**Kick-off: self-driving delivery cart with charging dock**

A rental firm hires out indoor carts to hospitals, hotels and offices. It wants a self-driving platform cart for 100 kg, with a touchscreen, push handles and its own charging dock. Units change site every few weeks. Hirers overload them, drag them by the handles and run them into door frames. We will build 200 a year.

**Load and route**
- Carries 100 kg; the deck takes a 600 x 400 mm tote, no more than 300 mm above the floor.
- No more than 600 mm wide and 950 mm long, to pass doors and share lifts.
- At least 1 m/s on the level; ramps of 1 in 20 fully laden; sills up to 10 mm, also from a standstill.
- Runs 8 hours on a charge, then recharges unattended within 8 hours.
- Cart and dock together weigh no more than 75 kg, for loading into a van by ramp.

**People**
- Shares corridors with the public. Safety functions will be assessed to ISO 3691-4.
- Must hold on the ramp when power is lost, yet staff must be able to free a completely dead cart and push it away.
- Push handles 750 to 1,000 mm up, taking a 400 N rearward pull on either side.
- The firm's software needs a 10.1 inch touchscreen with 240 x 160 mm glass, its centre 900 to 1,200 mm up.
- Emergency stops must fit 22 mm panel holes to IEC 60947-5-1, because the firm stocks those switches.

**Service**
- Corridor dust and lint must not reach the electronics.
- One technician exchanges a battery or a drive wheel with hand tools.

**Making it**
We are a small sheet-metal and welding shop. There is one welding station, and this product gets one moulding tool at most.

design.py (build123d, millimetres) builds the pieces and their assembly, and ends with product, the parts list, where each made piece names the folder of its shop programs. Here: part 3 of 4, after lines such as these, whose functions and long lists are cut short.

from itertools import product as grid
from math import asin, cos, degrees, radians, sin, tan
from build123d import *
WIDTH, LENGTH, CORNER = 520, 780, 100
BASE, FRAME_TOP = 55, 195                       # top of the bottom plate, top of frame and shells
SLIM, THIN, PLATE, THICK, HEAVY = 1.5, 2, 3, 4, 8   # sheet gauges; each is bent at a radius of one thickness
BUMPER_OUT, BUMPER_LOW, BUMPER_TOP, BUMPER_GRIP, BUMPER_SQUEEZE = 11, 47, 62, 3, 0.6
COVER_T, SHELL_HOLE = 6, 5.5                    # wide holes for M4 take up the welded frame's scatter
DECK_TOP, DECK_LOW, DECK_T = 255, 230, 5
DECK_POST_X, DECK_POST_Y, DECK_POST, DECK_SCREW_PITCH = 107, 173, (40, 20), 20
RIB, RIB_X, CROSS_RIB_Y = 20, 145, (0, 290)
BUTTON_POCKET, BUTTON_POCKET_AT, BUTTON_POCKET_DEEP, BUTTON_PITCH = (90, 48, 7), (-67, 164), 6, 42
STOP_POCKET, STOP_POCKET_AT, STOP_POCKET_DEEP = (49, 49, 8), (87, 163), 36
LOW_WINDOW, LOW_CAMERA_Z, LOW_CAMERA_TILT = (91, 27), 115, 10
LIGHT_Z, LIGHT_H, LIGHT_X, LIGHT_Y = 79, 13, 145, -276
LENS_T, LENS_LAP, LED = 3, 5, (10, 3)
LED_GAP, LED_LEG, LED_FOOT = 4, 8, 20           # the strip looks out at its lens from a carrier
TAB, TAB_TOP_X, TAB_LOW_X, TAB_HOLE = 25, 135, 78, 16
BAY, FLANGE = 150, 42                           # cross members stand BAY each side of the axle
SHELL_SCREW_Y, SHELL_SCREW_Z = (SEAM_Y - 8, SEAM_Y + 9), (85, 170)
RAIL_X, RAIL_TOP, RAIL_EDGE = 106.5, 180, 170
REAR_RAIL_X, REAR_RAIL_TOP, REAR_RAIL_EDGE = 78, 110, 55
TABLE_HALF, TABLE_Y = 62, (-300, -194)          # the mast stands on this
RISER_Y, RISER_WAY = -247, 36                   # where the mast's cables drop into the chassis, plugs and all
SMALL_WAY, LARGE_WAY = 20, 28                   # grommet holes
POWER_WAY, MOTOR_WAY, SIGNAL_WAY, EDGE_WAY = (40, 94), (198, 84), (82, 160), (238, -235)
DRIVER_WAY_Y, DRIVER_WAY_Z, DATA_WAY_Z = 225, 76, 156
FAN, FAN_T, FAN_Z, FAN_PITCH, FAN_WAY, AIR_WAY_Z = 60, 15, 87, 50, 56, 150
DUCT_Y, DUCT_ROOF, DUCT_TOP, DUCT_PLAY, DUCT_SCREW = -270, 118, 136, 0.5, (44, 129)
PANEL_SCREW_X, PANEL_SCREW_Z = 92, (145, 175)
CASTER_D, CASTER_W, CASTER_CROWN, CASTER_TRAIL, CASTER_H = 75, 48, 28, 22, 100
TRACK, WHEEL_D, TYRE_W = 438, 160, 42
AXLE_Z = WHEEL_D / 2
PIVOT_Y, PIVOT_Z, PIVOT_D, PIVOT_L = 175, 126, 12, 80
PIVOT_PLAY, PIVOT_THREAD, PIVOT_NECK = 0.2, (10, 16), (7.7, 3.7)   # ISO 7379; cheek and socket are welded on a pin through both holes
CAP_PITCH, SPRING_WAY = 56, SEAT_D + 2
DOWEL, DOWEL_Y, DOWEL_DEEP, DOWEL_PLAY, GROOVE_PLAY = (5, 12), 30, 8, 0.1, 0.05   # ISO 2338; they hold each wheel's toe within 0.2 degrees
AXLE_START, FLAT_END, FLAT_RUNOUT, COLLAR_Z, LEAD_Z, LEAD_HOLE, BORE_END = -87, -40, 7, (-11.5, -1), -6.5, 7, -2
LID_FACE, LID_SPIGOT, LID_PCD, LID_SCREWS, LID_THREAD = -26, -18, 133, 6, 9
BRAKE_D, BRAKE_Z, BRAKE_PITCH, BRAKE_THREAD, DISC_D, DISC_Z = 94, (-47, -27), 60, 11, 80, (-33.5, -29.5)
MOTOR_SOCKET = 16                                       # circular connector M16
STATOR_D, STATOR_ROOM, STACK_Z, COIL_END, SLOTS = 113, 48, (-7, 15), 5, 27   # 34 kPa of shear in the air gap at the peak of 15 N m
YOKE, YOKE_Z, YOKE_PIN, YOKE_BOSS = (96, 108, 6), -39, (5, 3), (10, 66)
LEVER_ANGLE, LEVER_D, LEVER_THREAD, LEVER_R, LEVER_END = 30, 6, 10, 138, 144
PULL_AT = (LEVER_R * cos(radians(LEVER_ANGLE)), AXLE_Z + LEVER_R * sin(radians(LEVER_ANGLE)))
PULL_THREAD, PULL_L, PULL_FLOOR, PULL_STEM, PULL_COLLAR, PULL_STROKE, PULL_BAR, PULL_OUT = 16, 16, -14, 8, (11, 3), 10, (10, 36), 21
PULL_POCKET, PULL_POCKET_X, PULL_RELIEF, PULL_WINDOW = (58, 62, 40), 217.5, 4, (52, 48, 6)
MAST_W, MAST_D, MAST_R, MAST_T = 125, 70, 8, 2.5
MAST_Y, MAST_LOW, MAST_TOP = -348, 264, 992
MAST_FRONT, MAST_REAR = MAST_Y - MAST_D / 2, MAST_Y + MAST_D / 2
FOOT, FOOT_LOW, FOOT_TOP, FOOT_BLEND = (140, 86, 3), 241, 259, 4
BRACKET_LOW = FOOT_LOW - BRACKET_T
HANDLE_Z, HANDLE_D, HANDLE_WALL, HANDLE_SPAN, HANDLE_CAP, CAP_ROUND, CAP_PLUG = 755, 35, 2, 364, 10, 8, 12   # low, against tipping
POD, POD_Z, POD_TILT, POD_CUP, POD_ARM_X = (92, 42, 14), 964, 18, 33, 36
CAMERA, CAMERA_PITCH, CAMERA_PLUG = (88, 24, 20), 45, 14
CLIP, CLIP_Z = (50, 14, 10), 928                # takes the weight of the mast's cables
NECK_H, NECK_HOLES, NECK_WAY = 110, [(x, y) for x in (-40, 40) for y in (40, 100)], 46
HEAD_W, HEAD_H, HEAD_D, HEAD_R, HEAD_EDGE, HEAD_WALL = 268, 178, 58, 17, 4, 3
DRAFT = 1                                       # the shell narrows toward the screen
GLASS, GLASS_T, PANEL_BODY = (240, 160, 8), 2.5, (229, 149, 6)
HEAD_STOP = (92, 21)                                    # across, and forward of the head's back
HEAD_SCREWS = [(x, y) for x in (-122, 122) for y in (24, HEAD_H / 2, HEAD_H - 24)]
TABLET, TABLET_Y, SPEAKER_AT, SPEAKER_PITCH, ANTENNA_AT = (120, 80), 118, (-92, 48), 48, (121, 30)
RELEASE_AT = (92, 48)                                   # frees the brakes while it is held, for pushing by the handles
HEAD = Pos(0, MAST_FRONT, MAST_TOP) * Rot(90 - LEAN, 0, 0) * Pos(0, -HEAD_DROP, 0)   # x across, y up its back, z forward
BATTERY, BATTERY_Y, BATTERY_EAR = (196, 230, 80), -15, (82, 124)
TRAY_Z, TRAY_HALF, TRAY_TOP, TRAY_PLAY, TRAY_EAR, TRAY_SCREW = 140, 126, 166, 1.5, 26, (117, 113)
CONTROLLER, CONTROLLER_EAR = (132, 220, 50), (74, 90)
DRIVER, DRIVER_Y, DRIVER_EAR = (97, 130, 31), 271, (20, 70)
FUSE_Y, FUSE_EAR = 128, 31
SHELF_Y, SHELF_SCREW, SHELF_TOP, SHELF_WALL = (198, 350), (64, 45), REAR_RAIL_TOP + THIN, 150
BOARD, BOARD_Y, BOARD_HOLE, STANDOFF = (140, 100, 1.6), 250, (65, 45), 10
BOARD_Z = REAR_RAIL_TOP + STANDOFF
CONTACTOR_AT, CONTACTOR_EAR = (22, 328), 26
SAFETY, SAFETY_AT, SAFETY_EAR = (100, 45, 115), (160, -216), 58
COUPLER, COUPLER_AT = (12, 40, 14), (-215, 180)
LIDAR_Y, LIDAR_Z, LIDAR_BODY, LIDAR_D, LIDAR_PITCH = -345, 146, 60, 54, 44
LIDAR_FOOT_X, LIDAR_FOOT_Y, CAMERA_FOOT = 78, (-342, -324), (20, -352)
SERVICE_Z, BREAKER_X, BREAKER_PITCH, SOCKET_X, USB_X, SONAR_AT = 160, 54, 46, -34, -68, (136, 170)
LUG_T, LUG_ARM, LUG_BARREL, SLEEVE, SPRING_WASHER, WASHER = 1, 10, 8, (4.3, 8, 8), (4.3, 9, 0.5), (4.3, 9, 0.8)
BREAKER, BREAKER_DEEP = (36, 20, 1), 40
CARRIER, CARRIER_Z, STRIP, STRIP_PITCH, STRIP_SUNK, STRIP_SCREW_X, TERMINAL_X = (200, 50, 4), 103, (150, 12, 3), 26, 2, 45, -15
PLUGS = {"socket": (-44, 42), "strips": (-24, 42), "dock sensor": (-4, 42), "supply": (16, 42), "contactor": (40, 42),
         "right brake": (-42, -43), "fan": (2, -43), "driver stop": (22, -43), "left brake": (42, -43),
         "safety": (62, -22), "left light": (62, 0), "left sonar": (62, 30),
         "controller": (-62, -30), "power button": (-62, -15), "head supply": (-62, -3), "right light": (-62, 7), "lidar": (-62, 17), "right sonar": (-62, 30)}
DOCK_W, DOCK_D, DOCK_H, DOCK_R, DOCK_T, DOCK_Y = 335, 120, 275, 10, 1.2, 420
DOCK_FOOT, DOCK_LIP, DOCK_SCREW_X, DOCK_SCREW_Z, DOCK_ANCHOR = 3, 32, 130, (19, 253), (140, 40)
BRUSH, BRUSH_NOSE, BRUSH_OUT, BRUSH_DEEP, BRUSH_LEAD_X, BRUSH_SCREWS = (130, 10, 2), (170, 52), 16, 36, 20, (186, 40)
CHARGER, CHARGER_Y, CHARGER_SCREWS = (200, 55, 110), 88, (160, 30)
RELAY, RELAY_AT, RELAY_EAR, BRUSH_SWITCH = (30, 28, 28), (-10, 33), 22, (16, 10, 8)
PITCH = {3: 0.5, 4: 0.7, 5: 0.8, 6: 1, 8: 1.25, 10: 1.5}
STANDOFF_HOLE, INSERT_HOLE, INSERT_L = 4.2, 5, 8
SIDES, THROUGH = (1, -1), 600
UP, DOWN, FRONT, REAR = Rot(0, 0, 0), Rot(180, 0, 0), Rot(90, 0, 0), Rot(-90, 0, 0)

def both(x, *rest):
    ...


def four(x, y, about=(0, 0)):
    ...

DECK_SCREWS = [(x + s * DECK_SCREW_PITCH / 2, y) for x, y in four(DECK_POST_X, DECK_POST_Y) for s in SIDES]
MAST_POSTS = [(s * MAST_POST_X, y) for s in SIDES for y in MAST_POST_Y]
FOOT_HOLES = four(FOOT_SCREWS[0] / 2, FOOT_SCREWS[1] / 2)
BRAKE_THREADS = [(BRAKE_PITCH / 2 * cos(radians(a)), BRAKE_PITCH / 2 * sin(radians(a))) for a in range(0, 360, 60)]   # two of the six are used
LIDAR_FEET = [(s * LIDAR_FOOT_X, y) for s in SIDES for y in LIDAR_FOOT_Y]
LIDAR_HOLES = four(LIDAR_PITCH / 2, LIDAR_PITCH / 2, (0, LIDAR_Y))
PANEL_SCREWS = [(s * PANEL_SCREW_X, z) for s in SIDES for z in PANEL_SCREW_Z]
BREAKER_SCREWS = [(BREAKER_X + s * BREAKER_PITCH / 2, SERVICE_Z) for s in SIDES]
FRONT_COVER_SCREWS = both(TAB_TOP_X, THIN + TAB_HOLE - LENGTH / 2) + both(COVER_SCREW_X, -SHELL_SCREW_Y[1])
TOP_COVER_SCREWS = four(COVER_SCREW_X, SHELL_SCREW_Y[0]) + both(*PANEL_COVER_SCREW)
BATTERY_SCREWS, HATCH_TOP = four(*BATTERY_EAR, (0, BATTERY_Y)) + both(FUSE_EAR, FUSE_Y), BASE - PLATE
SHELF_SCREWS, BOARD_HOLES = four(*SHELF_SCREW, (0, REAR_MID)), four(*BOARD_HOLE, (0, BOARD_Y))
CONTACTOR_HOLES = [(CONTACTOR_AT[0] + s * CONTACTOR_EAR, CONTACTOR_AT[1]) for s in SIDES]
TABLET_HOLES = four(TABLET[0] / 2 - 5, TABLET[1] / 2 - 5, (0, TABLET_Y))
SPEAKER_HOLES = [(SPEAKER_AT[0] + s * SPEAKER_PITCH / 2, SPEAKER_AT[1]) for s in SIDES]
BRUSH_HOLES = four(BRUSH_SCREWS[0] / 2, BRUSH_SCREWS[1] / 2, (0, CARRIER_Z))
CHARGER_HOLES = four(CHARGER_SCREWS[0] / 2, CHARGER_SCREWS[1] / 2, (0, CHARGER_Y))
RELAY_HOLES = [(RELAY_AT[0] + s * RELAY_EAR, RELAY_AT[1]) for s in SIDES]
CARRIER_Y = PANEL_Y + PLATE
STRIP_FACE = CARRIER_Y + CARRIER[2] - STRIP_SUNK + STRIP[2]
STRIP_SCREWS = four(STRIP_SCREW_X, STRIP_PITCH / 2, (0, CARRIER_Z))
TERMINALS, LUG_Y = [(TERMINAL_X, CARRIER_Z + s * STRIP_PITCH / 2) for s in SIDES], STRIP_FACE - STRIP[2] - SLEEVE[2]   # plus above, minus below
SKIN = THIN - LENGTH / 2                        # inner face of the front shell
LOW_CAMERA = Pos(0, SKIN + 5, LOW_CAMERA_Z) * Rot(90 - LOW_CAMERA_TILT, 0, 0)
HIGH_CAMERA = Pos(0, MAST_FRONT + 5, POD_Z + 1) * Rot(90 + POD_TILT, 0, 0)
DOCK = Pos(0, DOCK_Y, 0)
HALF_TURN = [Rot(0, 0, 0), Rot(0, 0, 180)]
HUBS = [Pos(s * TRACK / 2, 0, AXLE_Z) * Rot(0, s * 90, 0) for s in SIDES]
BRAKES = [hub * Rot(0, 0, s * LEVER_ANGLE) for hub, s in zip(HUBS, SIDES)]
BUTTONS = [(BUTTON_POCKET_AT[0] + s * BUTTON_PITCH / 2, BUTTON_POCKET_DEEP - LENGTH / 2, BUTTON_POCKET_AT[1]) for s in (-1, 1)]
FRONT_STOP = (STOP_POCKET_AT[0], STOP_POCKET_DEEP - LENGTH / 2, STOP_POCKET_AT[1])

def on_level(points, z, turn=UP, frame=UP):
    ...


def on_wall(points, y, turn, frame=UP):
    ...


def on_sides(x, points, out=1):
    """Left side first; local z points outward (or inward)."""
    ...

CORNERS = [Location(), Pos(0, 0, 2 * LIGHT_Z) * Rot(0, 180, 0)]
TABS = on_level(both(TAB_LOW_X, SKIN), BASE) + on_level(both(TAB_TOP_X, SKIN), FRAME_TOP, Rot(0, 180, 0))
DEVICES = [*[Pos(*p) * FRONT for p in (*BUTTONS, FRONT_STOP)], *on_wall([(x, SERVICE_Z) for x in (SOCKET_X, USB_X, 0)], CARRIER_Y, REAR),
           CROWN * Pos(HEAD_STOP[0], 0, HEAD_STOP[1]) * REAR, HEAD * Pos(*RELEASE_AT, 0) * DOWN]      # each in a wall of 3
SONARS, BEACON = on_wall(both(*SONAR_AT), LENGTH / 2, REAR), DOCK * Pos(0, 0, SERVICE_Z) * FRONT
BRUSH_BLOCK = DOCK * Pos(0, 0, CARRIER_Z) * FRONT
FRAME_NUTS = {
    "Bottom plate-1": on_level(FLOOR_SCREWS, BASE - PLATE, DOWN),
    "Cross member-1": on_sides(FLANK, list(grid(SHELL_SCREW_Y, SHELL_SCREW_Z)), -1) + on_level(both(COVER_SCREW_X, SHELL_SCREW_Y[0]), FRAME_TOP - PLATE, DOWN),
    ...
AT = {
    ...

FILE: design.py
    "Duct screw": on_wall(both(*DUCT_SCREW), -BAY - PLATE - THIN, FRONT),
    "Controller tray": [Location()],
    "Tray nut": on_level(four(*CONTROLLER_EAR), TRAY_Z, DOWN),
    "Tray screw": on_level(four(*TRAY_SCREW), RAIL_TOP + THIN),
    "Controller": [Pos(0, 0, TRAY_Z + THIN)],
    "Controller screw": on_level(four(*CONTROLLER_EAR), TRAY_Z + 2 * THIN),
    "Board shelf": [Pos(0, 0, REAR_RAIL_TOP)],
    "Shelf nut": on_level(CONTACTOR_HOLES, REAR_RAIL_TOP, DOWN),
    "Shelf standoff": on_level(BOARD_HOLES, REAR_RAIL_TOP),
    "Shelf screw": on_level(SHELF_SCREWS, SHELF_TOP),
    "Power board": [Pos(0, BOARD_Y, BOARD_Z)],
    "Board screw": on_level(BOARD_HOLES, BOARD_Z + BOARD[2]),
    "Contactor": on_level([CONTACTOR_AT], SHELF_TOP),
    "Contactor screw": on_level(CONTACTOR_HOLES, SHELF_TOP + THIN),
    "Breaker": on_wall([(BREAKER_X, SERVICE_Z)], CARRIER_Y, REAR),
    "Breaker screw": on_wall(BREAKER_SCREWS, CARRIER_Y + THIN, REAR),
    "Power button": DEVICES[:1], "Reset button": DEVICES[1:2], "Stop button": [DEVICES[2], DEVICES[6]], "Charging socket": DEVICES[3:4], "USB socket": DEVICES[4:5],
    "Dock sensor": DEVICES[5:6], "Release button": DEVICES[7:], "Sonar": SONARS, "Beacon": [BEACON],
    "Panel nut": [device * Pos(0, 0, -wall) * DOWN for devices, wall in ((DEVICES, PLATE), (SONARS, THIN), ([BEACON], DOCK_T)) for device in devices],
    "Strip carrier": on_wall([(0, CARRIER_Z)], CARRIER_Y, REAR),
    "Charging strip": on_wall([(0, CARRIER_Z + s * STRIP_PITCH / 2) for s in SIDES], STRIP_FACE, REAR),
    "Strip screw": on_wall(STRIP_SCREWS, STRIP_FACE, REAR),
    "Terminal screw": on_wall(TERMINALS, STRIP_FACE, REAR),
    "Terminal sleeve": on_wall(TERMINALS, LUG_Y, REAR),
    "Ring lug": on_wall(TERMINALS, LUG_Y, FRONT),
    "Terminal washer": on_wall(TERMINALS, LUG_Y - LUG_T, FRONT),
    "Terminal nut": on_wall(TERMINALS, LUG_Y - LUG_T - SPRING_WASHER[2], FRONT),
    "Strip washer": on_wall(STRIP_SCREWS, CARRIER_Y, FRONT),
    "Strip nut": on_wall(STRIP_SCREWS, CARRIER_Y - WASHER[2], FRONT),
    "Carrier screw": on_wall(both(PANEL_SCREW_X, CARRIER_Z), CARRIER_Y + CARRIER[2], REAR),
    "Camera bracket": [Location()],
    "Bracket nut": on_level(both(*CAMERA_FOOT), BASE + THIN),
    "Stand screw": on_level(both(*CAMERA_FOOT), BASE - PLATE, DOWN),
    "Depth camera": [LOW_CAMERA, HIGH_CAMERA],
    "Camera screw": on_level(both(CAMERA_PITCH / 2, 0), -CAMERA[2] - THIN, DOWN, LOW_CAMERA) + on_level(both(CAMERA_PITCH / 2, 0), -CAMERA[2] - 3, DOWN, HIGH_CAMERA),
    "Lidar bracket": [Location()],
    "Lidar": [Pos(0, LIDAR_Y, LIDAR_Z)],
    "Lidar screw": on_level(LIDAR_HOLES, LIDAR_Z - THIN, DOWN),
    "Bracket screw": on_level(LIDAR_FEET, CASTER_H + THICK + THIN),
    "Front shell": [Location()],
    "Button pocket": on_wall([BUTTON_POCKET_AT], SKIN, FRONT),
    "Stop pocket": on_wall([STOP_POCKET_AT], SKIN, FRONT),
    "Shell tab": TABS,
    "Tab nut": [tab * Pos(0, TAB_HOLE, PLATE) for tab in TABS],
    "Camera window": on_wall([(0, LOW_CAMERA_Z)], SKIN, FRONT),
    "Light lens": CORNERS,
    "Light carrier": CORNERS,
    "LED strip": CORNERS,
    "Side shell": [Pos(WIDTH / 2, 0, 0), Pos(THIN - WIDTH / 2, 0, 0)],
    "Rear shell": [Location()],
    "Shell screw": on_sides(WIDTH / 2, [(s * y, z) for s in SIDES for y, z in grid(SHELL_SCREW_Y, SHELL_SCREW_Z)]) + on_wall(PANEL_SCREWS, LENGTH / 2, REAR),
    "Tab screw": on_level(both(TAB_LOW_X, SKIN + TAB_HOLE), BASE - PLATE, DOWN),
    "Bumper": [Location()],
    "Front cover": [Pos(0, 0, FRAME_TOP), Pos(0, 0, FRAME_TOP + COVER_T) * Rot(0, 180, 0)],
    "Top cover": [Pos(0, 0, FRAME_TOP)],
    "Cover screw": on_level(FRONT_COVER_SCREWS + TOP_COVER_SCREWS, FRAME_TOP + COVER_T),
    "Mast bracket": [Pos(0, 0, BRACKET_LOW)],
    "Mast screw": on_level(MAST_POSTS, FOOT_LOW),
    "Foot screw": on_level(FOOT_HOLES, BRACKET_LOW, DOWN, Pos(0, MAST_Y, 0)),
    "Mast foot": [Pos(0, MAST_Y, FOOT_LOW)],
    "Mast": [Pos(0, MAST_Y, MAST_LOW)],
    "Handle": [Pos(0, MAST_Y, HANDLE_Z) * Rot(0, 90, 0)],
    "Handle cap": on_sides(HANDLE_SPAN / 2 - HANDLE_CAP, [(MAST_Y, HANDLE_Z)]),
    "Neck": [Pos(0, MAST_Y, MAST_TOP)],
    "Head bracket": [Pos(0, MAST_Y, MAST_TOP)],
    "Neck nut": on_level(NECK_HOLES, -PLATE, DOWN, HEAD),
    "Cable clip": [Pos(0, MAST_REAR - MAST_T, CLIP_Z)],
    "Camera pod": [Pos(0, MAST_FRONT, POD_Z)],
    "Pod insert": on_wall(both(POD_ARM_X, POD_Z), MAST_REAR - MAST_T, REAR),
    "Pod screw": on_wall(both(POD_ARM_X, POD_Z), MAST_REAR, REAR),
    "Head back": [HEAD],
    "Neck screw": on_level(NECK_HOLES, PLATE, UP, HEAD),
    "Head standoff": on_level(TABLET_HOLES, 0, UP, HEAD),
    "Screen board": [HEAD * Pos(0, 0, STANDOFF)],
    "Screen board screw": on_level(TABLET_HOLES, STANDOFF + 1.6, UP, HEAD),
    "Speaker": on_level([SPEAKER_AT], PLATE, UP, HEAD),
    "Speaker screw": on_level(SPEAKER_HOLES, PLATE + THIN, UP, HEAD),
    "Head shell": [HEAD],
    "Head insert": on_level(HEAD_SCREWS, PLATE, DOWN, HEAD),
    "Head screw": on_level(HEAD_SCREWS, 0, DOWN, HEAD),
    "Antenna": [HEAD * Pos(s * (HEAD_W / 2 - HEAD_WALL), ANTENNA_AT[0], 0) * Rot(0, -s * DRAFT, 0) * Pos(0, 0, ANTENNA_AT[1]) * Rot(0, -s * 90, 0) for s in SIDES],
    "Screen": [HEAD * Pos(0, HEAD_H / 2, HEAD_D)],
    "Deck post": on_level(four(DECK_POST_X, DECK_POST_Y), FRAME_TOP),
    "Deck plate": [Pos(0, 0, DECK_TOP)],
    "Deck rim": [Location()],
    "Long rib": on_level(both(RIB_X, 0), DECK_TOP - DECK_T - RIB / 2),
    "Cross rib": on_level([(0, y) for y in CROSS_RIB_Y], DECK_TOP - DECK_T - RIB / 2, Rot(0, 0, 90)),
    "Deck screw": on_level(DECK_SCREWS, DECK_TOP),
    "Dock base": [DOCK],
    "Dock hood": [DOCK],
    "Dock end": [DOCK * Pos(0, DOCK_D / 2, 0) * turn * Pos(DOCK_W / 2, 0, 0) for turn in HALF_TURN],
    "Dock nut": on_wall(both(DOCK_SCREW_X, DOCK_SCREW_Z[0]), 2 * DOCK_T, REAR, DOCK) + on_wall(both(DOCK_SCREW_X, DOCK_SCREW_Z[1]), DOCK_D - 2 * DOCK_T, FRONT, DOCK),
    "Dock screw": on_wall(both(DOCK_SCREW_X, DOCK_SCREW_Z[0]), 0, FRONT, DOCK) + on_wall(both(DOCK_SCREW_X, DOCK_SCREW_Z[1]), DOCK_D, REAR, DOCK),
    "Dock foot": on_level(four(DOCK_W / 2 - 25, DOCK_D / 2 - 18, (0, DOCK_D / 2)), DOCK_FOOT, UP, DOCK),
    "Charger": [DOCK * Pos(0, CHARGER_Y, DOCK_FOOT + DOCK_T)],
    "Charger screw": on_level(CHARGER_HOLES, DOCK_FOOT, DOWN, DOCK),
    "Brush block": [BRUSH_BLOCK],
    "Brush": on_level([(0, s * STRIP_PITCH / 2) for s in SIDES], 0, UP, BRUSH_BLOCK),
    "Brush screw": on_wall(BRUSH_HOLES, 0, FRONT, DOCK),
    "Brush switch": [BRUSH_BLOCK],
    "Dock relay": on_level([RELAY_AT], DOCK_FOOT + DOCK_T, UP, DOCK),
    "Relay screw": on_level(RELAY_HOLES, DOCK_FOOT, DOWN, DOCK),
    "Relay nut": on_level(RELAY_HOLES, DOCK_FOOT + DOCK_T + THIN, UP, DOCK),
}

# Screws of the running gear, the mast and the deck are set with medium-strength threadlocker; the clamp screws take 6 N m, the pivot screws 25.
SCREWS = {
    "Rod screw": ("ISO7380", 8, 16), "Spring cap screw": ("ISO4762", 4, 10), "Clamp screw": ("ISO4762", 6, 50), "Hub screw": ("ISO10642", 3, 12),
    "Caster screw": ("ISO7380", 6, 14), "Floor screw": ("ISO4762", 4, 8), "Fan screw": ("ISO4762", 4, 25), "Tray screw": ("ISO7380", 4, 8),
    "Controller screw": ("ISO4762", 4, 6), "Shelf screw": ("ISO7380", 4, 8), "Board screw": ("ISO4762", 3, 6), "Contactor screw": ("ISO4762", 4, 8),
    "Breaker screw": ("ISO7380", 3, 6), "Strip screw": ("ISO10642", 4, 12), "Terminal screw": ("ISO10642", 4, 20), "Carrier screw": ("ISO10642", 4, 10), "Camera screw": ("ISO4762", 3, 6),
    "Lidar screw": ("ISO4762", 3, 6), "Bracket screw": ("ISO4762", 4, 6), "Shell screw": ("ISO7380", 4, 8), "Tab screw": ("ISO7380", 4, 10),
    "Cover screw": ("ISO7380", 4, 12), "Mast screw": ("ISO7380", 8, 25), "Foot screw": ("ISO10642", 8, 25), "Pod screw": ("ISO7380", 4, 10),
    "Neck screw": ("ISO7380", 5, 10), "Screen board screw": ("ISO4762", 3, 6), "Speaker screw": ("ISO4762", 3, 5), "Head screw": ("ISO7380", 4, 10),
    "Deck screw": ("ISO10642", 6, 70), "Dock screw": ("ISO7380", 4, 6), "Charger screw": ("ISO7380", 4, 8), "Brush screw": ("ISO7380", 4, 8),
    "Brake screw": ("ISO4762", 5, 50), "Hatch screw": ("ISO7380", 5, 10), "Battery screw": ("ISO4762", 4, 8),
    "Duct screw": ("ISO7380", 4, 8), "Stand screw": ("ISO7380", 4, 8), "Relay screw": ("ISO7380", 4, 10),
}


# ================================================================ cables
def lead(d, colour, *corners, bodies=()):
    """A cable along straight runs, each corner rounded to over three diameters; bodies names those of its first corners."""
    points, owners = [Vector(c) for c in corners], [*bodies, *["frame"] * len(corners)]
    ways = [(b - a).normalized() for a, b in zip(points, points[1:])]
    through = [(owners[0], points[0], ways[0])]
    for owner, p, a, b in zip(owners[1:], points[1:], ways, ways[1:]):
        back = 3.2 * d * tan(radians(a.get_angle(b)) / 2)
        through += [(owner, p - a * back, a), (owner, p + b * back, b)][:1 + (back > 0.5)]
    through.append((owners[len(points) - 1], points[-1], ways[-1]))
    return {"d": d, "finish": f"{colour} rubber", "through": [[owner, [round(v, 2) for v in p], [round(v, 3) for v in w]] for owner, p, w in through]}


def plug(name, z=BOARD_Z + BOARD[2], shift=0):
    return (PLUGS[name][0] + shift, BOARD_Y + PLUGS[name][1], z)

def trunk(name, slot, end):
    """From a plug of the board up into one of six places in the side's grommets, and forward to y = end."""
    side = 1 if PLUGS[name][0] > 0 else -1
    x, z = side * (SIGNAL_WAY[0] + 6 * cos(radians(60 * slot))), SIGNAL_WAY[1] + 6 * sin(radians(60 * slot))
    return [plug(name), plug(name, z), (x, BAY + 25, z), (x, end, z)]


def in_head(x, y, z):
    return tuple((HEAD * Pos(x, y, z)).position)


def riser(x, z):
    """Up through the mast table, forward under the deck and up the back of the mast."""
    return [(x, RISER_Y, z), (x, RISER_Y, FOOT_LOW), (x, MAST_Y + 12, FOOT_LOW), (x, MAST_Y + 12, MAST_LOW + 40), (2 * x, MAST_REAR - 10, MAST_LOW + 140)]


def into_head(x, spread):
    return [(2 * x, MAST_REAR - 10, POD_Z + 20), in_head(spread, NECK_WAY, -54), in_head(spread, NECK_WAY, STANDOFF + 9)]


def motor_leads(s, side, hub):
    """Phases, encoder and brake end in one plug, which screws onto the socket in the cross member; the socket's tails go on to driver and board."""
    (x, z), rocker, ahead, behind = MOTOR_WAY, f"{side} rocker", BAY + PLATE - 40, BAY + PLATE + 15
    in_hub = lambda *points: [tuple((hub * Pos(*p)).position) for p in points]
    wire = lambda dx, dz: [(dx, -1.5 - dz, LEAD_Z + dz), (dx, -1.5 - dz, LID_FACE)]
    phases = [lead(1.7, colour, *in_hub((dx, STATOR_ROOM / 2, LEAD_Z + dz), *wire(dx, dz)), bodies=[rocker] * 3)
              for colour, dx, dz in (("yellow", 0.9, 0.9), ("green", -0.9, 0.9), ("blue", 0.9, -0.9))]
    encoder = lead(1.5, "grey", *in_hub((-0.9, STATOR_ROOM / 2 + 1, STACK_Z[0] - COIL_END), (-0.9, STATOR_ROOM / 2 - 2.5, LEAD_Z - 0.9), *wire(-0.9, -0.9)), bodies=[rocker] * 4)
    coil, tail = [(0, BRAKE_D / 2 + y, BRAKE_Z[0] + 2.5) for y in (0, 24)], DRIVER_WAY_Y - 4.5
    return [*phases, encoder,
            lead(5.5, "black", *in_hub((0, 0, LID_FACE)), (s * 113, 0, AXLE_Z), (s * 113, 68, AXLE_Z), (s * x, 96, z - 1), (s * x, ahead, z - 1), bodies=[rocker] * 2),
            lead(2.5, "black", *in_hub(*coil), (s * x, 96, z + 5), (s * x, ahead, z + 5), bodies=[rocker] * 2),
            lead(5.5, "black", (s * (x + 1), behind, z), (s * (x + 1), DRIVER_WAY_Y, DRIVER_WAY_Z), (s * DRIVER[0] / 2, DRIVER_WAY_Y, DRIVER_WAY_Z)),
            lead(2.5, "black", (s * (x - 4), behind, z), (s * (x - 4), tail - 20, z), (s * (x - 24), tail, DRIVER_WAY_Z), (s * 62, tail, DRIVER_WAY_Z), (s * 50, 188, DRIVER_WAY_Z), (s * 50, 188, 140),
                 plug(f"{side} brake", 140), plug(f"{side} brake"))]


def release_wire(s, side):
    ends = [(s * x, *PULL_AT) for x in (PULL_POCKET_X - PULL_L, TRACK / 2 + YOKE_Z)]
    return {**lead(1.5, "grey", *ends, bodies=[f"{side} release", f"{side} brake lever"]), "finish": "steel"}


def dock_leads():
    """The plus brush hangs behind the relay, whose coil the brush switch works; the beacon is always on."""
    wire = lambda d, colour, *corners: lead(d, colour, *[(x, DOCK_Y + y, z) for x, y, z in corners], bodies=["dock"] * len(corners))
    (x, y), floor, charger = RELAY_AT, DOCK_FOOT + DOCK_T, CHARGER_Y - CHARGER[1] / 2
    side, top, plus, minus = floor + 18, floor + RELAY[2], CARRIER_Z + STRIP_PITCH / 2, CARRIER_Z - STRIP_PITCH / 2
    switch = BRUSH_DEEP + BRUSH_SWITCH[2] / 2
    return [wire(3, "red", (40, charger, side), (40, y, side), (x + RELAY[0] / 2, y, side)),
            wire(3, "red", (x + 10, y - 5, top), (x + 10, y - 5, 48), (BRUSH_LEAD_X, 50, 68), (BRUSH_LEAD_X, 50, plus), (BRUSH_LEAD_X, 2, plus)),
            wire(3, "black", (-BRUSH_LEAD_X, charger, minus), (-BRUSH_LEAD_X, 2, minus)),
            wire(2.5, "grey", (0, switch, CARRIER_Z - BRUSH_SWITCH[1] / 2), (0, switch, 85), (x, switch, 55), (x, switch, top)),      # two cores: from the relay's plus, and back to its coil
            wire(2, "black", (x - RELAY[0] / 2, y, side), (-45, y, side), (-45, charger, side)),                                      # coil to minus
            wire(3, "grey", (0, 28, SERVICE_Z), (0, CHARGER_Y, SERVICE_Z), (0, CHARGER_Y, floor + CHARGER[2]))]


def harness():
    (way, over), fuse, low, high = POWER_WAY, HATCH_TOP + 16, BASE + 17, SHELF_TOP + 53
    battery, (front, rear) = BATTERY_Y + BATTERY[1] / 2, (DRIVER_Y - DRIVER[1] / 2, DRIVER_Y + DRIVER[1] / 2)
    (cx, cy), gap, nose, flank = CONTACTOR_AT, SHELF_Y[1] + 6, -CONTROLLER[1] / 2, CONTROLLER[0] / 2
    lidar, row, sockets, device = LIDAR_Y + LIDAR_BODY / 2, plug("supply")[1], TABLET_Y - TABLET[1] / 2, CARRIER_Y - 28
    low_camera, high_camera = [[tuple((place * Pos(0, 0, -CAMERA[2] - z)).position) for z in (20, 0)] for place in (LOW_CAMERA, HIGH_CAMERA)]
    led, porch, front_of_battery = WIDTH / 2 - THIN - LENS_T - LED_GAP - LED[1] / 2, 9 - BAY, BATTERY_Y - BATTERY[1] / 2
    data = lambda x, dz, socket: [(socket[0], nose, socket[1]), (x, porch, DATA_WAY_Z + dz), (x, -BAY - 20, DATA_WAY_Z + dz)]
    controller, lidar_supply, safety = trunk("controller", 3, 60), trunk("lidar", 5, -215), trunk("safety", 0, SAFETY_AT[1] + 10)
    fan = trunk("fan", 2, porch)
    inboard, outboard, ahead = SAFETY_AT[0] - SAFETY[0] / 2, SAFETY_AT[0] + SAFETY[0] / 2, SAFETY_AT[1] - SAFETY[1] / 2
    coupler = lambda y, z=COUPLER_AT[1]: (-TABLE_HALF - COUPLER[2] / 2, COUPLER_AT[0] + y, z)
    lug_x, lug_y, (plus, minus) = TERMINAL_X - LUG_ARM, LUG_Y - LUG_BARREL, [z for _, z in TERMINALS]
    usb_x, usb_z, can_x, can_z = -SIGNAL_WAY[0] + 3, SIGNAL_WAY[1] + 5, SIGNAL_WAY[0] - 3, SIGNAL_WAY[1] - 5
    reset, (stop_x, stop_z) = BUTTONS[1], HEAD_STOP
    return [
        # The leads from the hatch cross the bay, which gives them the slack to follow it down.
        lead(3, "grey", (60, front_of_battery, 122), (60, porch, 122), (-50, porch, 122), (-50, porch, 152), (-50, nose, 152)),    # the battery's gauge to the controller
        lead(5, "red", (-44, battery, fuse), (-44, FUSE_Y, fuse), (-25, FUSE_Y, fuse)),                                            # battery to fuse
        lead(5, "red", (25, FUSE_Y, fuse), (70, FUSE_Y, fuse), (70, FUSE_Y, 112), (-way, FUSE_Y, over), (-way, front + 10, over), (45, rear - 10, 97), (45, gap + 6, 97),
             (45, gap + 6, SERVICE_Z - 10)),                                                                                       # fuse to breaker
        lead(5, "red", (BREAKER_X, CARRIER_Y - BREAKER_DEEP, high), (BREAKER_X, cy, high), (cx + 13, cy, high)),                   # breaker to contactor
        lead(5, "red", (cx - 10, cy + 3, high), (cx - 2, gap + 1, high), (cx - 2, gap + 1, low), (cx - 2, rear, low)),             # contactor to driver
        lead(5, "black", (-66, battery, 120), (-66, battery + 18, 120), (way, battery + 18, over), (way, BAY + 18, over), (way, front - 18, low), (way, front, low)),   # battery minus to driver
        lead(3, "red", (cx + 10, cy - 3, high), plug("supply", high, -2), plug("supply", shift=-2)),
        lead(3, "black", (-10, rear, low), (-10, gap, low), (-10, gap, 140), (-10, row + 10, 140), (18, row + 10, 140), plug("supply", 130, 2), plug("supply", shift=2)),
        lead(3, "red", (lug_x, lug_y, plus), (lug_x, cy, plus), (lug_x, cy, 142), plug("strips", 142, -2), plug("strips", shift=-2)),
        lead(3, "black", (lug_x, lug_y, minus), (lug_x + 7, gap, minus), (lug_x + 7, gap, 136), plug("strips", 136, 2), plug("strips", shift=2)),
        lead(3, "yellow", plug("driver stop"), plug("driver stop", 140), (22, front - 20, 140), (22, front - 20, low), (22, front, low)),   # both stop channels and the precharge
        lead(4, "black", (SOCKET_X, device, SERVICE_Z), (SOCKET_X, row + 30, SERVICE_Z), plug("socket", SERVICE_Z), plug("socket")),
        lead(3, "grey", (-4, device, SERVICE_Z), plug("dock sensor", SERVICE_Z), plug("dock sensor")),
        *[lead(3, "grey", plug(name), plug(name, SONAR_AT[1]), (s * SONAR_AT[0], cy, SONAR_AT[1]), (s * SONAR_AT[0], LENGTH / 2 - 28, SONAR_AT[1]))
          for name, s in (("left sonar", 1), ("right sonar", -1))],
        lead(3, "black", (cx + 10, cy - 18, 140), plug("contactor", 140), plug("contactor")),                                      # coil and mirror contact
        lead(2.5, "black", *fan, (fan[-1][0], porch, FAN_Z), (0, porch, FAN_Z), (0, -BAY - PLATE, FAN_Z)),
        *motor_leads(1, "left", HUBS[0]), *motor_leads(-1, "right", HUBS[1]), release_wire(1, "left"), release_wire(-1, "right"),
        lead(4, "grey", (flank, 60, can_z), (can_x, 60, can_z), (can_x, 180, can_z), (30, 180, can_z), (30, 180, low + 4), (30, front, low + 4)),   # CAN
        lead(3.5, "black", (USB_X, device, SERVICE_Z), (USB_X, cy + 12, SERVICE_Z + 2), (usb_x, row, 178), (usb_x, BAY + 35, 178), (usb_x, BAY + 12, usb_z), (usb_x, 30, usb_z), (-flank, 30, usb_z)),
        lead(3, "black", *controller, (-flank, *controller[-1][1:])),
        lead(5, "yellow", *safety, (inboard, *safety[-1][1:])),                                                                    # the safety controller's supply and outputs
        lead(4, "yellow", (125, ahead, 150), (125, -275, 150), (FRONT_STOP[0], -290, FRONT_STOP[2]), (FRONT_STOP[0], FRONT_STOP[1] + 38, FRONT_STOP[2])),
        lead(4, "grey", (150, ahead, 160), (150, -270, 160), (150, lidar + 8, 174), (reset[0], lidar + 8, 174), (reset[0], -335, reset[2]), (reset[0], reset[1] + 32, reset[2])),
        lead(2.5, "black", (outboard, ahead + 8, 140), (*EDGE_WAY, 140), (*EDGE_WAY, BUMPER_LOW + 1.5), (WIDTH / 2 + 0.3, EDGE_WAY[1], BUMPER_LOW + 1.5)),
        lead(4, "grey", *trunk("power button", 0, -300), (BUTTONS[0][0], -330, BUTTONS[0][2]), (BUTTONS[0][0], BUTTONS[0][1] + 32, BUTTONS[0][2])),
        *[lead(2.5, "white", *trunk(name, slot, -BAY - 30), (s * 240, -186, 130), (s * led, LIGHT_Y - 4, 115), (s * led, LIGHT_Y - 4, LIGHT_Z + LED[0] / 2))
          for name, slot, s in (("left light", 1, 1), ("right light", 4, -1))],
        lead(3, "black", *lidar_supply, (-18, -262, 156), (-18, lidar, 156)),
        lead(4.5, "blue", *data(5, -4, (22, 152)), (15, -225, 156), (15, lidar, 156)),                                             # lidar data
        lead(3.5, "yellow", (24, lidar, 160), (24, -255, 160), (inboard + 8, -255, 160), (inboard + 8, ahead, 160)),               # its protective fields to the safety controller
        lead(3.5, "black", *data(-4, -4.5, (-14, 152)), (-16, -215, 146), (-16, -262, 134), (0, -325, LOW_CAMERA_Z - 3), *low_camera),
        lead(4, "black", *trunk("head supply", 1, -BAY - 12), coupler(COUPLER[1] / 2 + 10), coupler(COUPLER[1] / 2)),
        # The mast's four cables end in plugs beside its foot: two in the controller's front, one in the coupler, one in the safety controller.
        lead(3.5, "black", *data(2, 5, (4, 166)), *riser(-3, DATA_WAY_Z + 5), (-6, MAST_REAR - 10, POD_Z - 91), (0, MAST_REAR - 8, POD_Z - 45), (0, MAST_REAR - 8, high_camera[0][2] + 6), high_camera[1]),
        lead(4.5, "blue", *data(-5, 4, (-14, 166)), *riser(-7.5, DATA_WAY_Z + 4), *into_head(-9, -6), in_head(-6, sockets, STANDOFF + 9)),   # screen board data
        lead(4, "black", coupler(-COUPLER[1] / 2), coupler(-COUPLER[1]), coupler(-COUPLER[1], 146), *riser(2.5, 146), *into_head(6, 0), in_head(14, sockets, STANDOFF + 9)),
        lead(4, "yellow", (inboard, ahead + 8, 144), (44, ahead + 8, 144), *riser(7.5, 144), *into_head(9, 6)[:2], in_head(6, NECK_WAY, stop_z), in_head(70, 66, stop_z),
             in_head(stop_x, 100, stop_z), in_head(stop_x, HEAD_H - 38, stop_z)),                                                  # head stop, and two cores for the release button
        lead(2, "yellow", in_head(*RELEASE_AT, 32), in_head(*RELEASE_AT, 41), in_head(stop_x + 5, 110, 41), in_head(stop_x + 5, 125, stop_z + 4), in_head(stop_x + 5, HEAD_H - 38, stop_z + 4)),
        lead(1.5, "white", in_head(40, TABLET_Y, STANDOFF + 1.6), in_head(40, TABLET_Y, 30), in_head(0, HEAD_H / 2, 35), in_head(0, HEAD_H / 2, HEAD_D - GLASS_T - PANEL_BODY[2])),
        lead(2, "black", in_head(-45, 95, STANDOFF + 1.6), in_head(-45, 95, 30), in_head(*SPEAKER_AT, 30), in_head(*SPEAKER_AT, PLATE + 14)),
        *[lead(1.2, "black", in_head(s * 45, 140, STANDOFF + 1.6), in_head(s * 45, 140, 30), in_head(s * 66, 115, 30), in_head(s * (HEAD_W / 2 - HEAD_WALL - 1.5), 115, 30)) for s in SIDES],
        *dock_leads(),
    ]


# ================================================================ the product
def copies(name, piece):
    return [place * piece for place in AT[name]]


def every(*pieces):
    return [f"{piece}-{k + 1}" for piece in pieces for k in range(len(AT[piece]))]


def half(k, *pieces):
    """The copies on the left (k = 0) or right (k = 1) side."""
    return [name for piece in pieces for name in every(piece)[k * len(AT[piece]) // 2:(k + 1) * len(AT[piece]) // 2]]


def some(piece, *numbers):
    return [f"{piece}-{n}" for n in numbers]


def joined(how, names, *to):
    """Joins the copies to the others in turn, an equal share to each."""
    return [[name, to[k * len(to) // len(names)], how] for k, name in enumerate(names)]


def frame_nuts(host):
    owners = [owner for owner, places in FRAME_NUTS.items() for _ in places]
    return {name: place for name, place, owner in zip(every("Frame nut"), AT["Frame nut"], owners) if owner == host}


def put(names, way=None, travel=0):
    names = [names] if isinstance(names, str) else names
    return {"put": names, "from": list(way), "travel": travel} if way else {"put": names}


def group(name, *steps):
    return {"group": name, "steps": list(steps)}


def made(material, finish, **more):
    return {"material": material, "finish": finish, **more}


def unit(name, finish, grams, *threads, **more):
    return {"bought": name, "finish": finish, "grams": grams, **({"threads": list(threads)} if threads else {}), **more}


def thread(d, start, end, male=False, pitch=None):
    return {"male": male, "d": d, "pitch": pitch or PITCH[d], "from": list(start), "to": list(end)}


def threads(d, points, z0, z1):
    return [thread(d, (x, y, z0), (x, y, z1)) for x, y in points]


def catalogue():
    steel, sheet, bar, profile = "mild steel S235", "aluminium 5052-H32", "aluminium 6061-T6", "aluminium 6063-T6"
    black, white, barrel = "#17181a paint", "#d3d6dc paint", thread(22, (0, 0, 0), (0, 0, -14), True, 1)
    caster = "swivel plate castor, polyurethane wheel 75 x 48, double ball race, 80 kg"
    motor = "frameless outrunner motor 24 V 150 W, 8 N m, 15 pole pairs"
    brake = "spring-applied brake 24 V 19 W, 12 N m, 94 x 20, square drive 32, with hand release"
    pull = "twist-lock T-handle M16 with pull wire, stroke 10"
    brush = "sprung charging brush block, 2 poles 20 A, with stroke switch"
    shop = {
        **dict.fromkeys(["Bottom plate", "Cross member", "Front member", "Side rail", "Pivot cheek", "Mast cheek", "Mast table", "Mast post", "Caster bridge", "Rear rail", "Rear panel",
                         "Inner cheek", "Pivot socket", "Rocker", "Rocker lid", "Pivot boss"], made(steel, black)),
        **dict.fromkeys(["Caster guard", "Release pocket"], made("steel DC01", black)),
        "Mast bracket": made("structural steel S355", black),
        **dict.fromkeys(["Spring cap", "Axle cap"], made(steel, "zinc steel")),
        **dict.fromkeys(["Guide rod", "Axle"], made("steel C45", "blackened steel")),
        **dict.fromkeys(["Axle saddle", "Hub shell", "Hub cover"], made(bar, "aluminium")),
        **dict.fromkeys(["Battery hatch", "Controller tray", "Board shelf", "Lidar bracket", "Camera bracket", "Air duct", "Light carrier"], made(sheet, "aluminium")),
        **dict.fromkeys(["Front shell", "Side shell", "Rear shell", "Neck", "Head bracket", "Head back"], made(sheet, white)),
        **dict.fromkeys(["Button pocket", "Stop pocket", "Mast foot", "Handle cap"], made(bar, white)),
        **dict.fromkeys(["Shell tab", "Mast", "Handle"], made(profile, white)),
        "Camera pod": made("PA12", white), "Head shell": made("ABS", "#d3d6dc plastic"),
        **dict.fromkeys(["Long rib", "Cross rib", "Deck post"], made(profile, black)),
        **dict.fromkeys(["Dock hood", "Dock end", "Dock base"], made("steel DC01", white)),
        "Deck plate": made(sheet, "#2e3030 paint"), "Deck rim": made(sheet, black), **dict.fromkeys(["Front cover", "Top cover"], made("ABS", "#101012 plastic")),
        "Spring seat": made("acetal (POM)", "white plastic"), "Strip carrier": made("acetal (POM)", "black plastic"),
        "Spring": made("spring steel", "blackened steel"), "Rubber stop": made("rubber NR", "black rubber"),
        "Light lens": made("acrylic", "#f5334a plastic"), "Camera window": made("acrylic", "#060608 plastic"),
        "Charging strip": made("copper", "nickel"), "Power board": made("FR4", "green"),
    }
    standard = {
        **{name: f"{kind} M{d}x{length}" for name, (kind, d, length) in SCREWS.items()},
        **dict.fromkeys(["Frame nut", "Hatch nut", "Tray nut", "Shelf nut", "Tab nut", "Bracket nut", "Dock nut"], "CLINCH M4"),
        **dict.fromkeys(["Floor nut", "Neck nut"], "CLINCH M5"), **dict.fromkeys(["Deck nut", "Caster nut", "Clamp nut"], "CLINCH M6"),
        **dict.fromkeys(["Shelf standoff", "Head standoff"], f"STANDOFF M3x{STANDOFF}"),
        **dict.fromkeys(["Pod insert", "Head insert"], f"INSERT M4x{INSERT_L}"),
        **dict.fromkeys(["Inner bearing cone", "Inner bearing cup"], "BEARING 6003"),
        **dict.fromkeys(["Outer bearing cone", "Outer bearing cup"], "BEARING 6002"),
        **dict.fromkeys(["Dowel", "Axle pin"], f"ISO2338 {DOWEL[0]}x{DOWEL[1]}"), "Strip washer": "ISO7089 M4", "Terminal washer": "DIN137 M4",
        "Rod nut": "ISO7040 M8", "Strip nut": "ISO10511 M4", "Terminal nut": "ISO10511 M4", "Relay nut": "ISO10511 M4", "Dock foot": f"FOOT 20x{DOCK_FOOT}",
    }
    connector = "M16, keyed, 3 poles 15 A and 9 signal poles"
    units = {
        **{name: unit(f"rubber grommet for a {hole} mm hole", "black rubber", hole // 7, material="rubber")
           for name, hole in (("Small grommet", SMALL_WAY), ("Large grommet", LARGE_WAY), ("Riser grommet", RISER_WAY), ("Rail grommet", SMALL_WAY))},
        "Rail plug": unit(f"blind rubber grommet for a {SPRING_WAY} mm hole", "black rubber", 6, material="rubber"),
        "Bush": unit("flanged bush ISO 2795 12 x 18 x 20", "bronze", 22, material="sintered bronze"),
        "Pivot screw": unit("shoulder screw ISO 7379 12 x 80", "blackened steel", 95,
                            thread(PIVOT_THREAD[0], (0, 0, -PIVOT_L - PIVOT_NECK[1]), (0, 0, -PIVOT_L - PIVOT_THREAD[1]), True), material="steel"),
        "Rod washer": unit("wide washer ISO 7093 M8", "zinc steel", 6, material="steel"),
        "Key": unit("parallel key DIN 6885 A 6 x 6 x 14", "steel", 4, material="steel"),
        "Lead grommet": unit("rubber sleeve grommet 5 x 7 x 9", "black rubber", 0.2, material="rubber"),
        "Axle grommet": unit("rubber sleeve grommet 5 x 8 x 8", "black rubber", 0.3, material="rubber"),
        "Ring lug": unit("angled ring terminal M4, 1.5 mm2", "copper", 1.5, material="copper"),
        "Terminal sleeve": unit("spacer sleeve 4.3 x 8 x 8, nickel-plated brass", "nickel", 2.4, material="brass"),
        "Hub cap": unit("cover plug for a 24 mm hole", "black plastic", 1, material="LDPE"),
        "Motor socket": unit(f"panel connector with tails, {connector}", "nickel", 25, thread(MOTOR_SOCKET, (0, 0, 0), (0, 0, -15), True, 0.75)),
        "Motor plug": unit(f"cable plug {connector}", "black plastic", 25, thread(MOTOR_SOCKET, (0, 0, -8), (0, 0, -15), pitch=0.75)),
        **dict.fromkeys(["Socket nut", "Release nut"], unit("panel nut M16 x 0.75", "nickel", 3, thread(MOTOR_SOCKET, (0, 0, 0), (0, 0, 3), pitch=0.75), material="brass")),
        "Release mount": unit(pull, "nickel", 14, thread(PULL_THREAD, (0, 0, 0), (0, 0, -PULL_L), True, 0.75)), "Release handle": unit(pull, "#c0281e plastic", 16),
        "Mast coupler": unit("in-line connector, plug and socket, keyed, 2 poles 5 A, on an adhesive base", "black plastic", 8),
        "Cable clip": unit("adhesive cable clip, 50 mm", "black plastic", 3, material="PA6"),
        "Stator": unit(motor, "copper", 1200), "Rotor": unit(motor, "steel", 410),
        "Brake": unit(brake, "blackened steel", 750, *threads(5, BRAKE_THREADS, BRAKE_Z[0], BRAKE_Z[0] + BRAKE_THREAD)), "Brake disc": unit(brake, "dark grey plastic", 40),
        "Brake yoke": unit(brake, "zinc steel", 55, thread(LEVER_D, (0, YOKE_BOSS[1], YOKE_Z), (0, YOKE_BOSS[1] - LEVER_THREAD - 2, YOKE_Z))),
        "Brake lever": unit("screw-in release lever M6 with eye", "zinc steel", 19, thread(LEVER_D, (0, YOKE_BOSS[1], YOKE_Z), (0, YOKE_BOSS[1] - LEVER_THREAD, YOKE_Z), True), material="steel"),
        "Encoder board": unit("Hall sensor and encoder board 5 V, 1024 lines", "green plastic", 24),
        "Encoder ring": unit("magnetic encoder ring 44 x 56", "dark grey plastic", 12),
        "Wave washer": unit("wave spring washer for a 15 mm shaft", "blackened steel", 0.4, material="spring steel"),
        "Axle seal": unit("shaft seal 17 x 28 x 4 NBR", "black rubber", 4, material="rubber NBR"),
        "Tyre": unit("solid rubber tyre 160 x 42", "black rubber", 230, material="rubber"),
        "Caster plate": unit(caster, "blackened steel", 290),
        "Caster fork": unit(caster, "blackened steel", 235), "Caster wheel": unit(caster, "black plastic", 225),
        "Battery": unit("LiFePO4 battery 25.6 V 30 Ah with protection board, thermistor and coulomb counter on RS-485", "#1f5fbf plastic", 6800),
        "Fuse holder": unit("MIDI fuse holder with 30 A fuse", "black plastic", 45),
        "Breaker": unit("rocker circuit breaker and main switch 32 V 30 A", "black plastic", 50),
        "Contactor": unit("DC contactor 50 A with mirror contact, coil 24 V 3 W", "black plastic", 130),
        "Motor driver": unit("two-channel servo driver 24 V, 15 A a channel, CAN, two stop inputs, screw terminals", "#2b2d33 paint", 420),
        "Safety controller": unit("safety controller 24 V 3 W, PL d, with inputs for a lidar's fields and an 8k2 contact edge, and four 2 A outputs", "#e3c21c plastic", 280),
        "Controller": unit("navigation controller 24 V 20 W with inertial unit", "#4a4f57 paint", 1200),
        "Fan": unit("fan 60 x 15, 12 V 1.5 W", "black plastic", 40),
        "Fan filter": unit("mesh dust filter 120 x 120 on a magnet frame", "black plastic", 20, material="PVC"),
        "Lidar": unit("safety lidar 905 nm, 25 m, 270 degrees, two protective-field outputs, 12 V 4 W", "#0c0c0e plastic", 250, *threads(3, four(LIDAR_PITCH / 2, LIDAR_PITCH / 2), 0, 6)),
        "Depth camera": unit("USB depth camera 5 V 2 W", "#0a0a0c plastic", 70, *threads(3, both(CAMERA_PITCH / 2, 0), -CAMERA[2], 6 - CAMERA[2])),
        "Power button": unit("push button 22 mm, lit blue, 12 V", "#4a66d8 plastic", 30, barrel),
        "Reset button": unit("push button 22 mm, lit red, 24 V", "#e2505a plastic", 30, barrel),
        "Release button": unit("push button 22 mm, momentary, 24 V", "black plastic", 30, barrel),
        "Sonar": unit("ultrasonic range sensor 22 mm, 3 m, 12 V 0.3 W", "black plastic", 20, barrel),
        "Dock sensor": unit("infrared docking sensor 22 mm, two receivers, 12 V 0.2 W", "#0c0c0e plastic", 15, barrel),
        "Beacon": unit("infrared docking beacon 22 mm, left and right beam, 12 to 30 V 0.5 W", "#0c0c0e plastic", 15, barrel),
        "Stop button": unit("emergency stop switch 22 mm, 2 NC, twist release", "#8f1018 plastic", 45, barrel),
        "Charging socket": unit("charging socket 22 mm, 3 poles 10 A: plus, minus, drive inhibit", "chrome", 25, barrel),
        "USB socket": unit("USB panel socket 22 mm", "black plastic", 15, barrel),
        "Panel nut": unit("panel nut M22 x 1", "nickel", 5, thread(22, (0, 0, 0), (0, 0, 3.5), pitch=1), material="brass"),
        "LED strip": unit("adhesive LED strip, 12 V 2 W", "white plastic", 10),
        "Bumper": unit("safety contact edge, endless hollow EPDM profile 11 x 15, 8k2", "#151517 rubber", 380, material="rubber EPDM"),
        "Screen": unit("touchscreen 10.1 inch, 1280 x 800, 12 V 5 W", "#18181a plastic", 420),
        "Screen board": unit("Android board with Wi-Fi and 4G, 12 V 8 W", "green plastic", 110),
        "Speaker": unit("loudspeaker 4 ohm 3 W", "black plastic", 25),
        "Antenna": unit("adhesive antenna", "black plastic", 2),
        "Charger": unit("sealed class II battery charger 29.2 V 5 A, short-circuit proof, with fused inlet", "#2b2d33 plastic", 900,
                        *threads(4, four(CHARGER_SCREWS[0] / 2, CHARGER_SCREWS[1] / 2), 0, 9)),
        "Brush block": unit(brush, "black plastic", 260, *threads(4, four(BRUSH_SCREWS[0] / 2, BRUSH_SCREWS[1] / 2), -DOCK_T, -DOCK_T - 8)),
        "Brush": unit(brush, "copper", 60),
        "Brush switch": unit(brush, "black plastic", 5),
        "Dock relay": unit("flange relay, 1 NO 20 A 30 V DC, coil 24 V 1 W, with diode", "black plastic", 35),
    }
    return {**{name: {"folder": name.lower().replace(" ", "_"), **piece} for name, piece in shop.items()},
            **{name: {"bought": size} for name, size in standard.items()}, **units}


def joins():
    plate, members, rails = "Bottom plate-1", every("Cross member", "Front member"), every("Side rail")
    return [
        # the frame: stitch welds, MIG
        *joined("weld", members + every("Side rail", "Pivot cheek", "Inner cheek", "Mast cheek", "Caster bridge", "Caster guard", "Rear rail", "Rear panel"), plate),
        *[[rail, member, "weld"] for rail in rails for member in members],
        *joined("weld", every("Pivot cheek", "Inner cheek", "Rear rail", "Release pocket"), members[0]), *joined("weld", every("Rear rail"), "Rear panel-1"),
        *[[cheek, other, "weld"] for cheek in every("Mast cheek") for other in (members[1], "Caster bridge-1", "Mast table-1")],
        *joined("weld", every("Mast post"), "Mast table-1"), *joined("weld", every("Caster guard"), "Caster bridge-1"),
        *joined("weld", every("Pivot socket"), *every("Inner cheek")), *joined("weld", every("Pivot boss", "Rocker lid"), *every("Rocker") * 2),
        # aluminium: TIG, dressed flush where it shows
        *joined("weld", every("Button pocket", "Stop pocket", "Shell tab"), "Front shell-1"),
        *joined("weld", every("Deck rim", "Long rib", "Cross rib", "Deck post"), "Deck plate-1"),
        *joined("weld", every("Mast foot", "Handle", "Neck"), "Mast-1"), ["Head bracket-1", "Neck-1", "weld"],
        # the dock's steel hood: TIG, dressed flush
        *joined("weld", every("Dock end"), "Dock hood-1"),
        # nuts, bushes and bearings
        *joined("press", every("Deck nut")[0:2] + every("Deck nut")[4:6], members[0]), *joined("press", every("Deck nut")[2:4] + every("Deck nut")[6:8], members[1]),
        *[[name, host, "press"] for host in FRAME_NUTS for name in frame_nuts(host)],
        *joined("press", every("Caster nut")[:8], "Caster bridge-1"), *joined("press", every("Caster nut")[8:], *every("Rocker")),
        *joined("press", every("Clamp nut"), *every("Rocker")), *joined("press", every("Dowel"), *every("Axle saddle")),
        *joined("press", every("Axle pin"), *every("Axle saddle")), *joined("press", every("Bracket nut"), "Camera bracket-1"),
        *joined("press", every("Floor nut"), plate), *joined("press", every("Hatch nut"), "Battery hatch-1"),
        *joined("press", every("Tray nut"), "Controller tray-1"), *joined("press", every("Shelf nut", "Shelf standoff"), "Board shelf-1"),
        *joined("press", every("Tab nut"), *every("Shell tab")), *joined("press", every("Neck nut"), "Head bracket-1"),
        *joined("press", every("Head standoff"), "Head back-1"), *joined("press", every("Dock nut"), "Dock base-1"),
        *joined("press", every("Bush"), *every("Pivot boss")), *joined("press", every("Rubber stop"), *every("Guide rod") * 2),
        *joined("press", every("Lead grommet", "Axle grommet"), *every("Axle") * 2),
        *joined("press", every("Inner bearing cup") + every("Axle seal"), *every("Hub cover") * 2),
        *joined("press", every("Outer bearing cup", "Hub cap"), *every("Hub shell") * 2),
        # bonded; the key takes the stator's torque
        *joined("glue", every("Stator"), *every("Axle")),
        *joined("glue", every("Encoder board"), *every("Stator")),
        *joined("glue", every("Rotor") + every("Tyre"), *every("Hub shell") * 2), *joined("glue", every("Encoder ring"), *every("Hub cover")),
        *joined("glue", every("Camera window", "Light lens", "Light carrier"), "Front shell-1"), *joined("glue", every("LED strip"), *every("Light carrier")),
        *joined("glue", every("Screen", "Antenna"), "Head shell-1"),
        # the knurled inserts are melted in
        *joined("press", every("Head insert"), "Head shell-1"), *joined("press", every("Pod insert"), "Camera pod-1"),
        *joined("glue", every("Handle cap"), "Handle-1"), ["Cable clip-1", "Mast-1", "glue"], ["Mast coupler-1", "Mast cheek-2", "glue"],
        ["Bumper-1", plate, "clamp"], ["Fan filter-1", plate, "magnet"], *joined("glue", every("Dock foot"), "Dock base-1"),
        *joined("snap", some("Small grommet", 1, 2) + some("Large grommet", 1, 2), members[0]),
        *joined("snap", some("Large grommet", 3, 4, 5), members[1]), *joined("snap", every("Rail grommet", "Rail plug"), *every("Rear rail", "Side rail")),
        ["Small grommet-3", plate, "snap"], ["Riser grommet-1", "Mast table-1", "snap"], ["Large grommet-6", "Head back-1", "snap"],
    ]


ABOVE, BELOW, AHEAD, BEHIND, LEFT, RIGHT = (0, 0, 1), (0, 0, -1), (0, -1, 0), (0, 1, 0), (1, 0, 0), (-1, 0, 0)
HANDS = [(0, "left", LEFT, RIGHT), (1, "right", RIGHT, LEFT)]
TRIP = 900
CASTERS = ["front left", "front right", "rear left", "rear right"]


def facing(place, way=1):
    return [round(way * v, 4) for v in place.z_axis.direction]


def with_nuts(host, *more):
    """Presses the nuts into a piece of the frame, side by side, before it is welded in."""
    sides = {}
    for name, place in frame_nuts(host).items():
        sides.setdefault(tuple(facing(place)), []).append(name)
    return group(host.lower(), put(host), *[put(names, way, 10) for way, names in sides.items()], *more)


def running_gear(k, side, out, inward):
    """The steps that build one hub motor, and hang it and its rocker in the frame."""
    one = lambda *pieces: half(k, *pieces)
    return [
        group(f"{side} rocker", put(one("Rocker")), put(every("Caster nut")[8 + 4 * k:12 + 4 * k] + one("Clamp nut"), ABOVE, 10), put(one("Rocker lid"), ABOVE, 10),
              put(one("Pivot boss"), out, 80), put(one("Bush")[:1], LEFT, 25), put(one("Bush")[1:], RIGHT, 25)),
        put(f"@{side} rocker", BEHIND, 500), put(one("Pivot screw"), out, 110),
        group(f"{side} hub", put(one("Hub shell")), put(one("Tyre"), inward, 50), put(one("Outer bearing cone", "Outer bearing cup"), inward, 60), put(one("Rotor"), inward, 50)),
        group(f"{side} cover", put(one("Hub cover")), put(one("Inner bearing cone", "Inner bearing cup"), out, 20), put(one("Encoder ring"), out, 15)),
        group(f"{side} stator", put(one("Stator")), put(one("Encoder board"), inward, 10)),
        group(f"{side} saddle", put(one("Axle saddle")), put(one("Dowel"), ABOVE, 12), put(one("Axle pin"), BELOW, 25)),
        # The hub slides on along a mandrel in the axle's tip, the cover's bearing slides on by hand, and the seal follows over a sleeve that covers the flats.
        group(f"{side} wheel", put(one("Axle")), put(one("Key", "Lead grommet"), BEHIND, 10), put(f"@{side} stator", out, 60), put(one("Wave washer"), out, 15),
              put(f"@{side} hub", out, 70), put(f"@{side} cover", inward, 90), put(one("Hub screw"), inward, 15), put(one("Hub cap"), out, 10), put(one("Axle seal"), inward, 65),
              put(one("Brake", "Brake disc", "Brake yoke"), inward, 70), put(f"@{side} saddle", ABOVE, 60), put(one("Brake screw"), inward, 55), put(one("Axle grommet"), inward, 12)),
        # The saddle's pin has set the wheel along its axle. Wheel, brake and saddle go up as one, dowels first, and all four clamp screws follow from below.
        put(f"@{side} wheel", BELOW, 150), put(one("Axle cap"), BELOW, 30), put(one("Clamp screw"), BELOW, 60), put(one("Motor plug"), AHEAD, 12),
        put(one("Release mount", "Release handle"), out, 60), {"put": one("Release nut"), "path": [[PULL_L * v for v in inward], [0, 0, 70]]},
        {"put": one("Brake lever"), "path": [[round((LEVER_THREAD + 2) * v, 3) for v in BRAKES[k].y_axis.direction], [0, 0, 100]]},
        put(one("Spring seat"), ABOVE, 110), put(one("Spring"), ABOVE, 110),
        group(f"{side} guide", put(one("Guide rod")), put(f"Rubber stop-{k + 1}", BELOW, 90), put(one("Spring cap"), ABOVE, 10), put(one("Rod screw"), ABOVE, 20)),
        put(f"@{side} guide", ABOVE, 140), put(one("Spring cap screw"), ABOVE, 15),
        put(f"Rubber stop-{k + 3}", BELOW, 30), put(one("Rod washer"), BELOW, 30), put(one("Rod nut"), BELOW, 30),
    ]
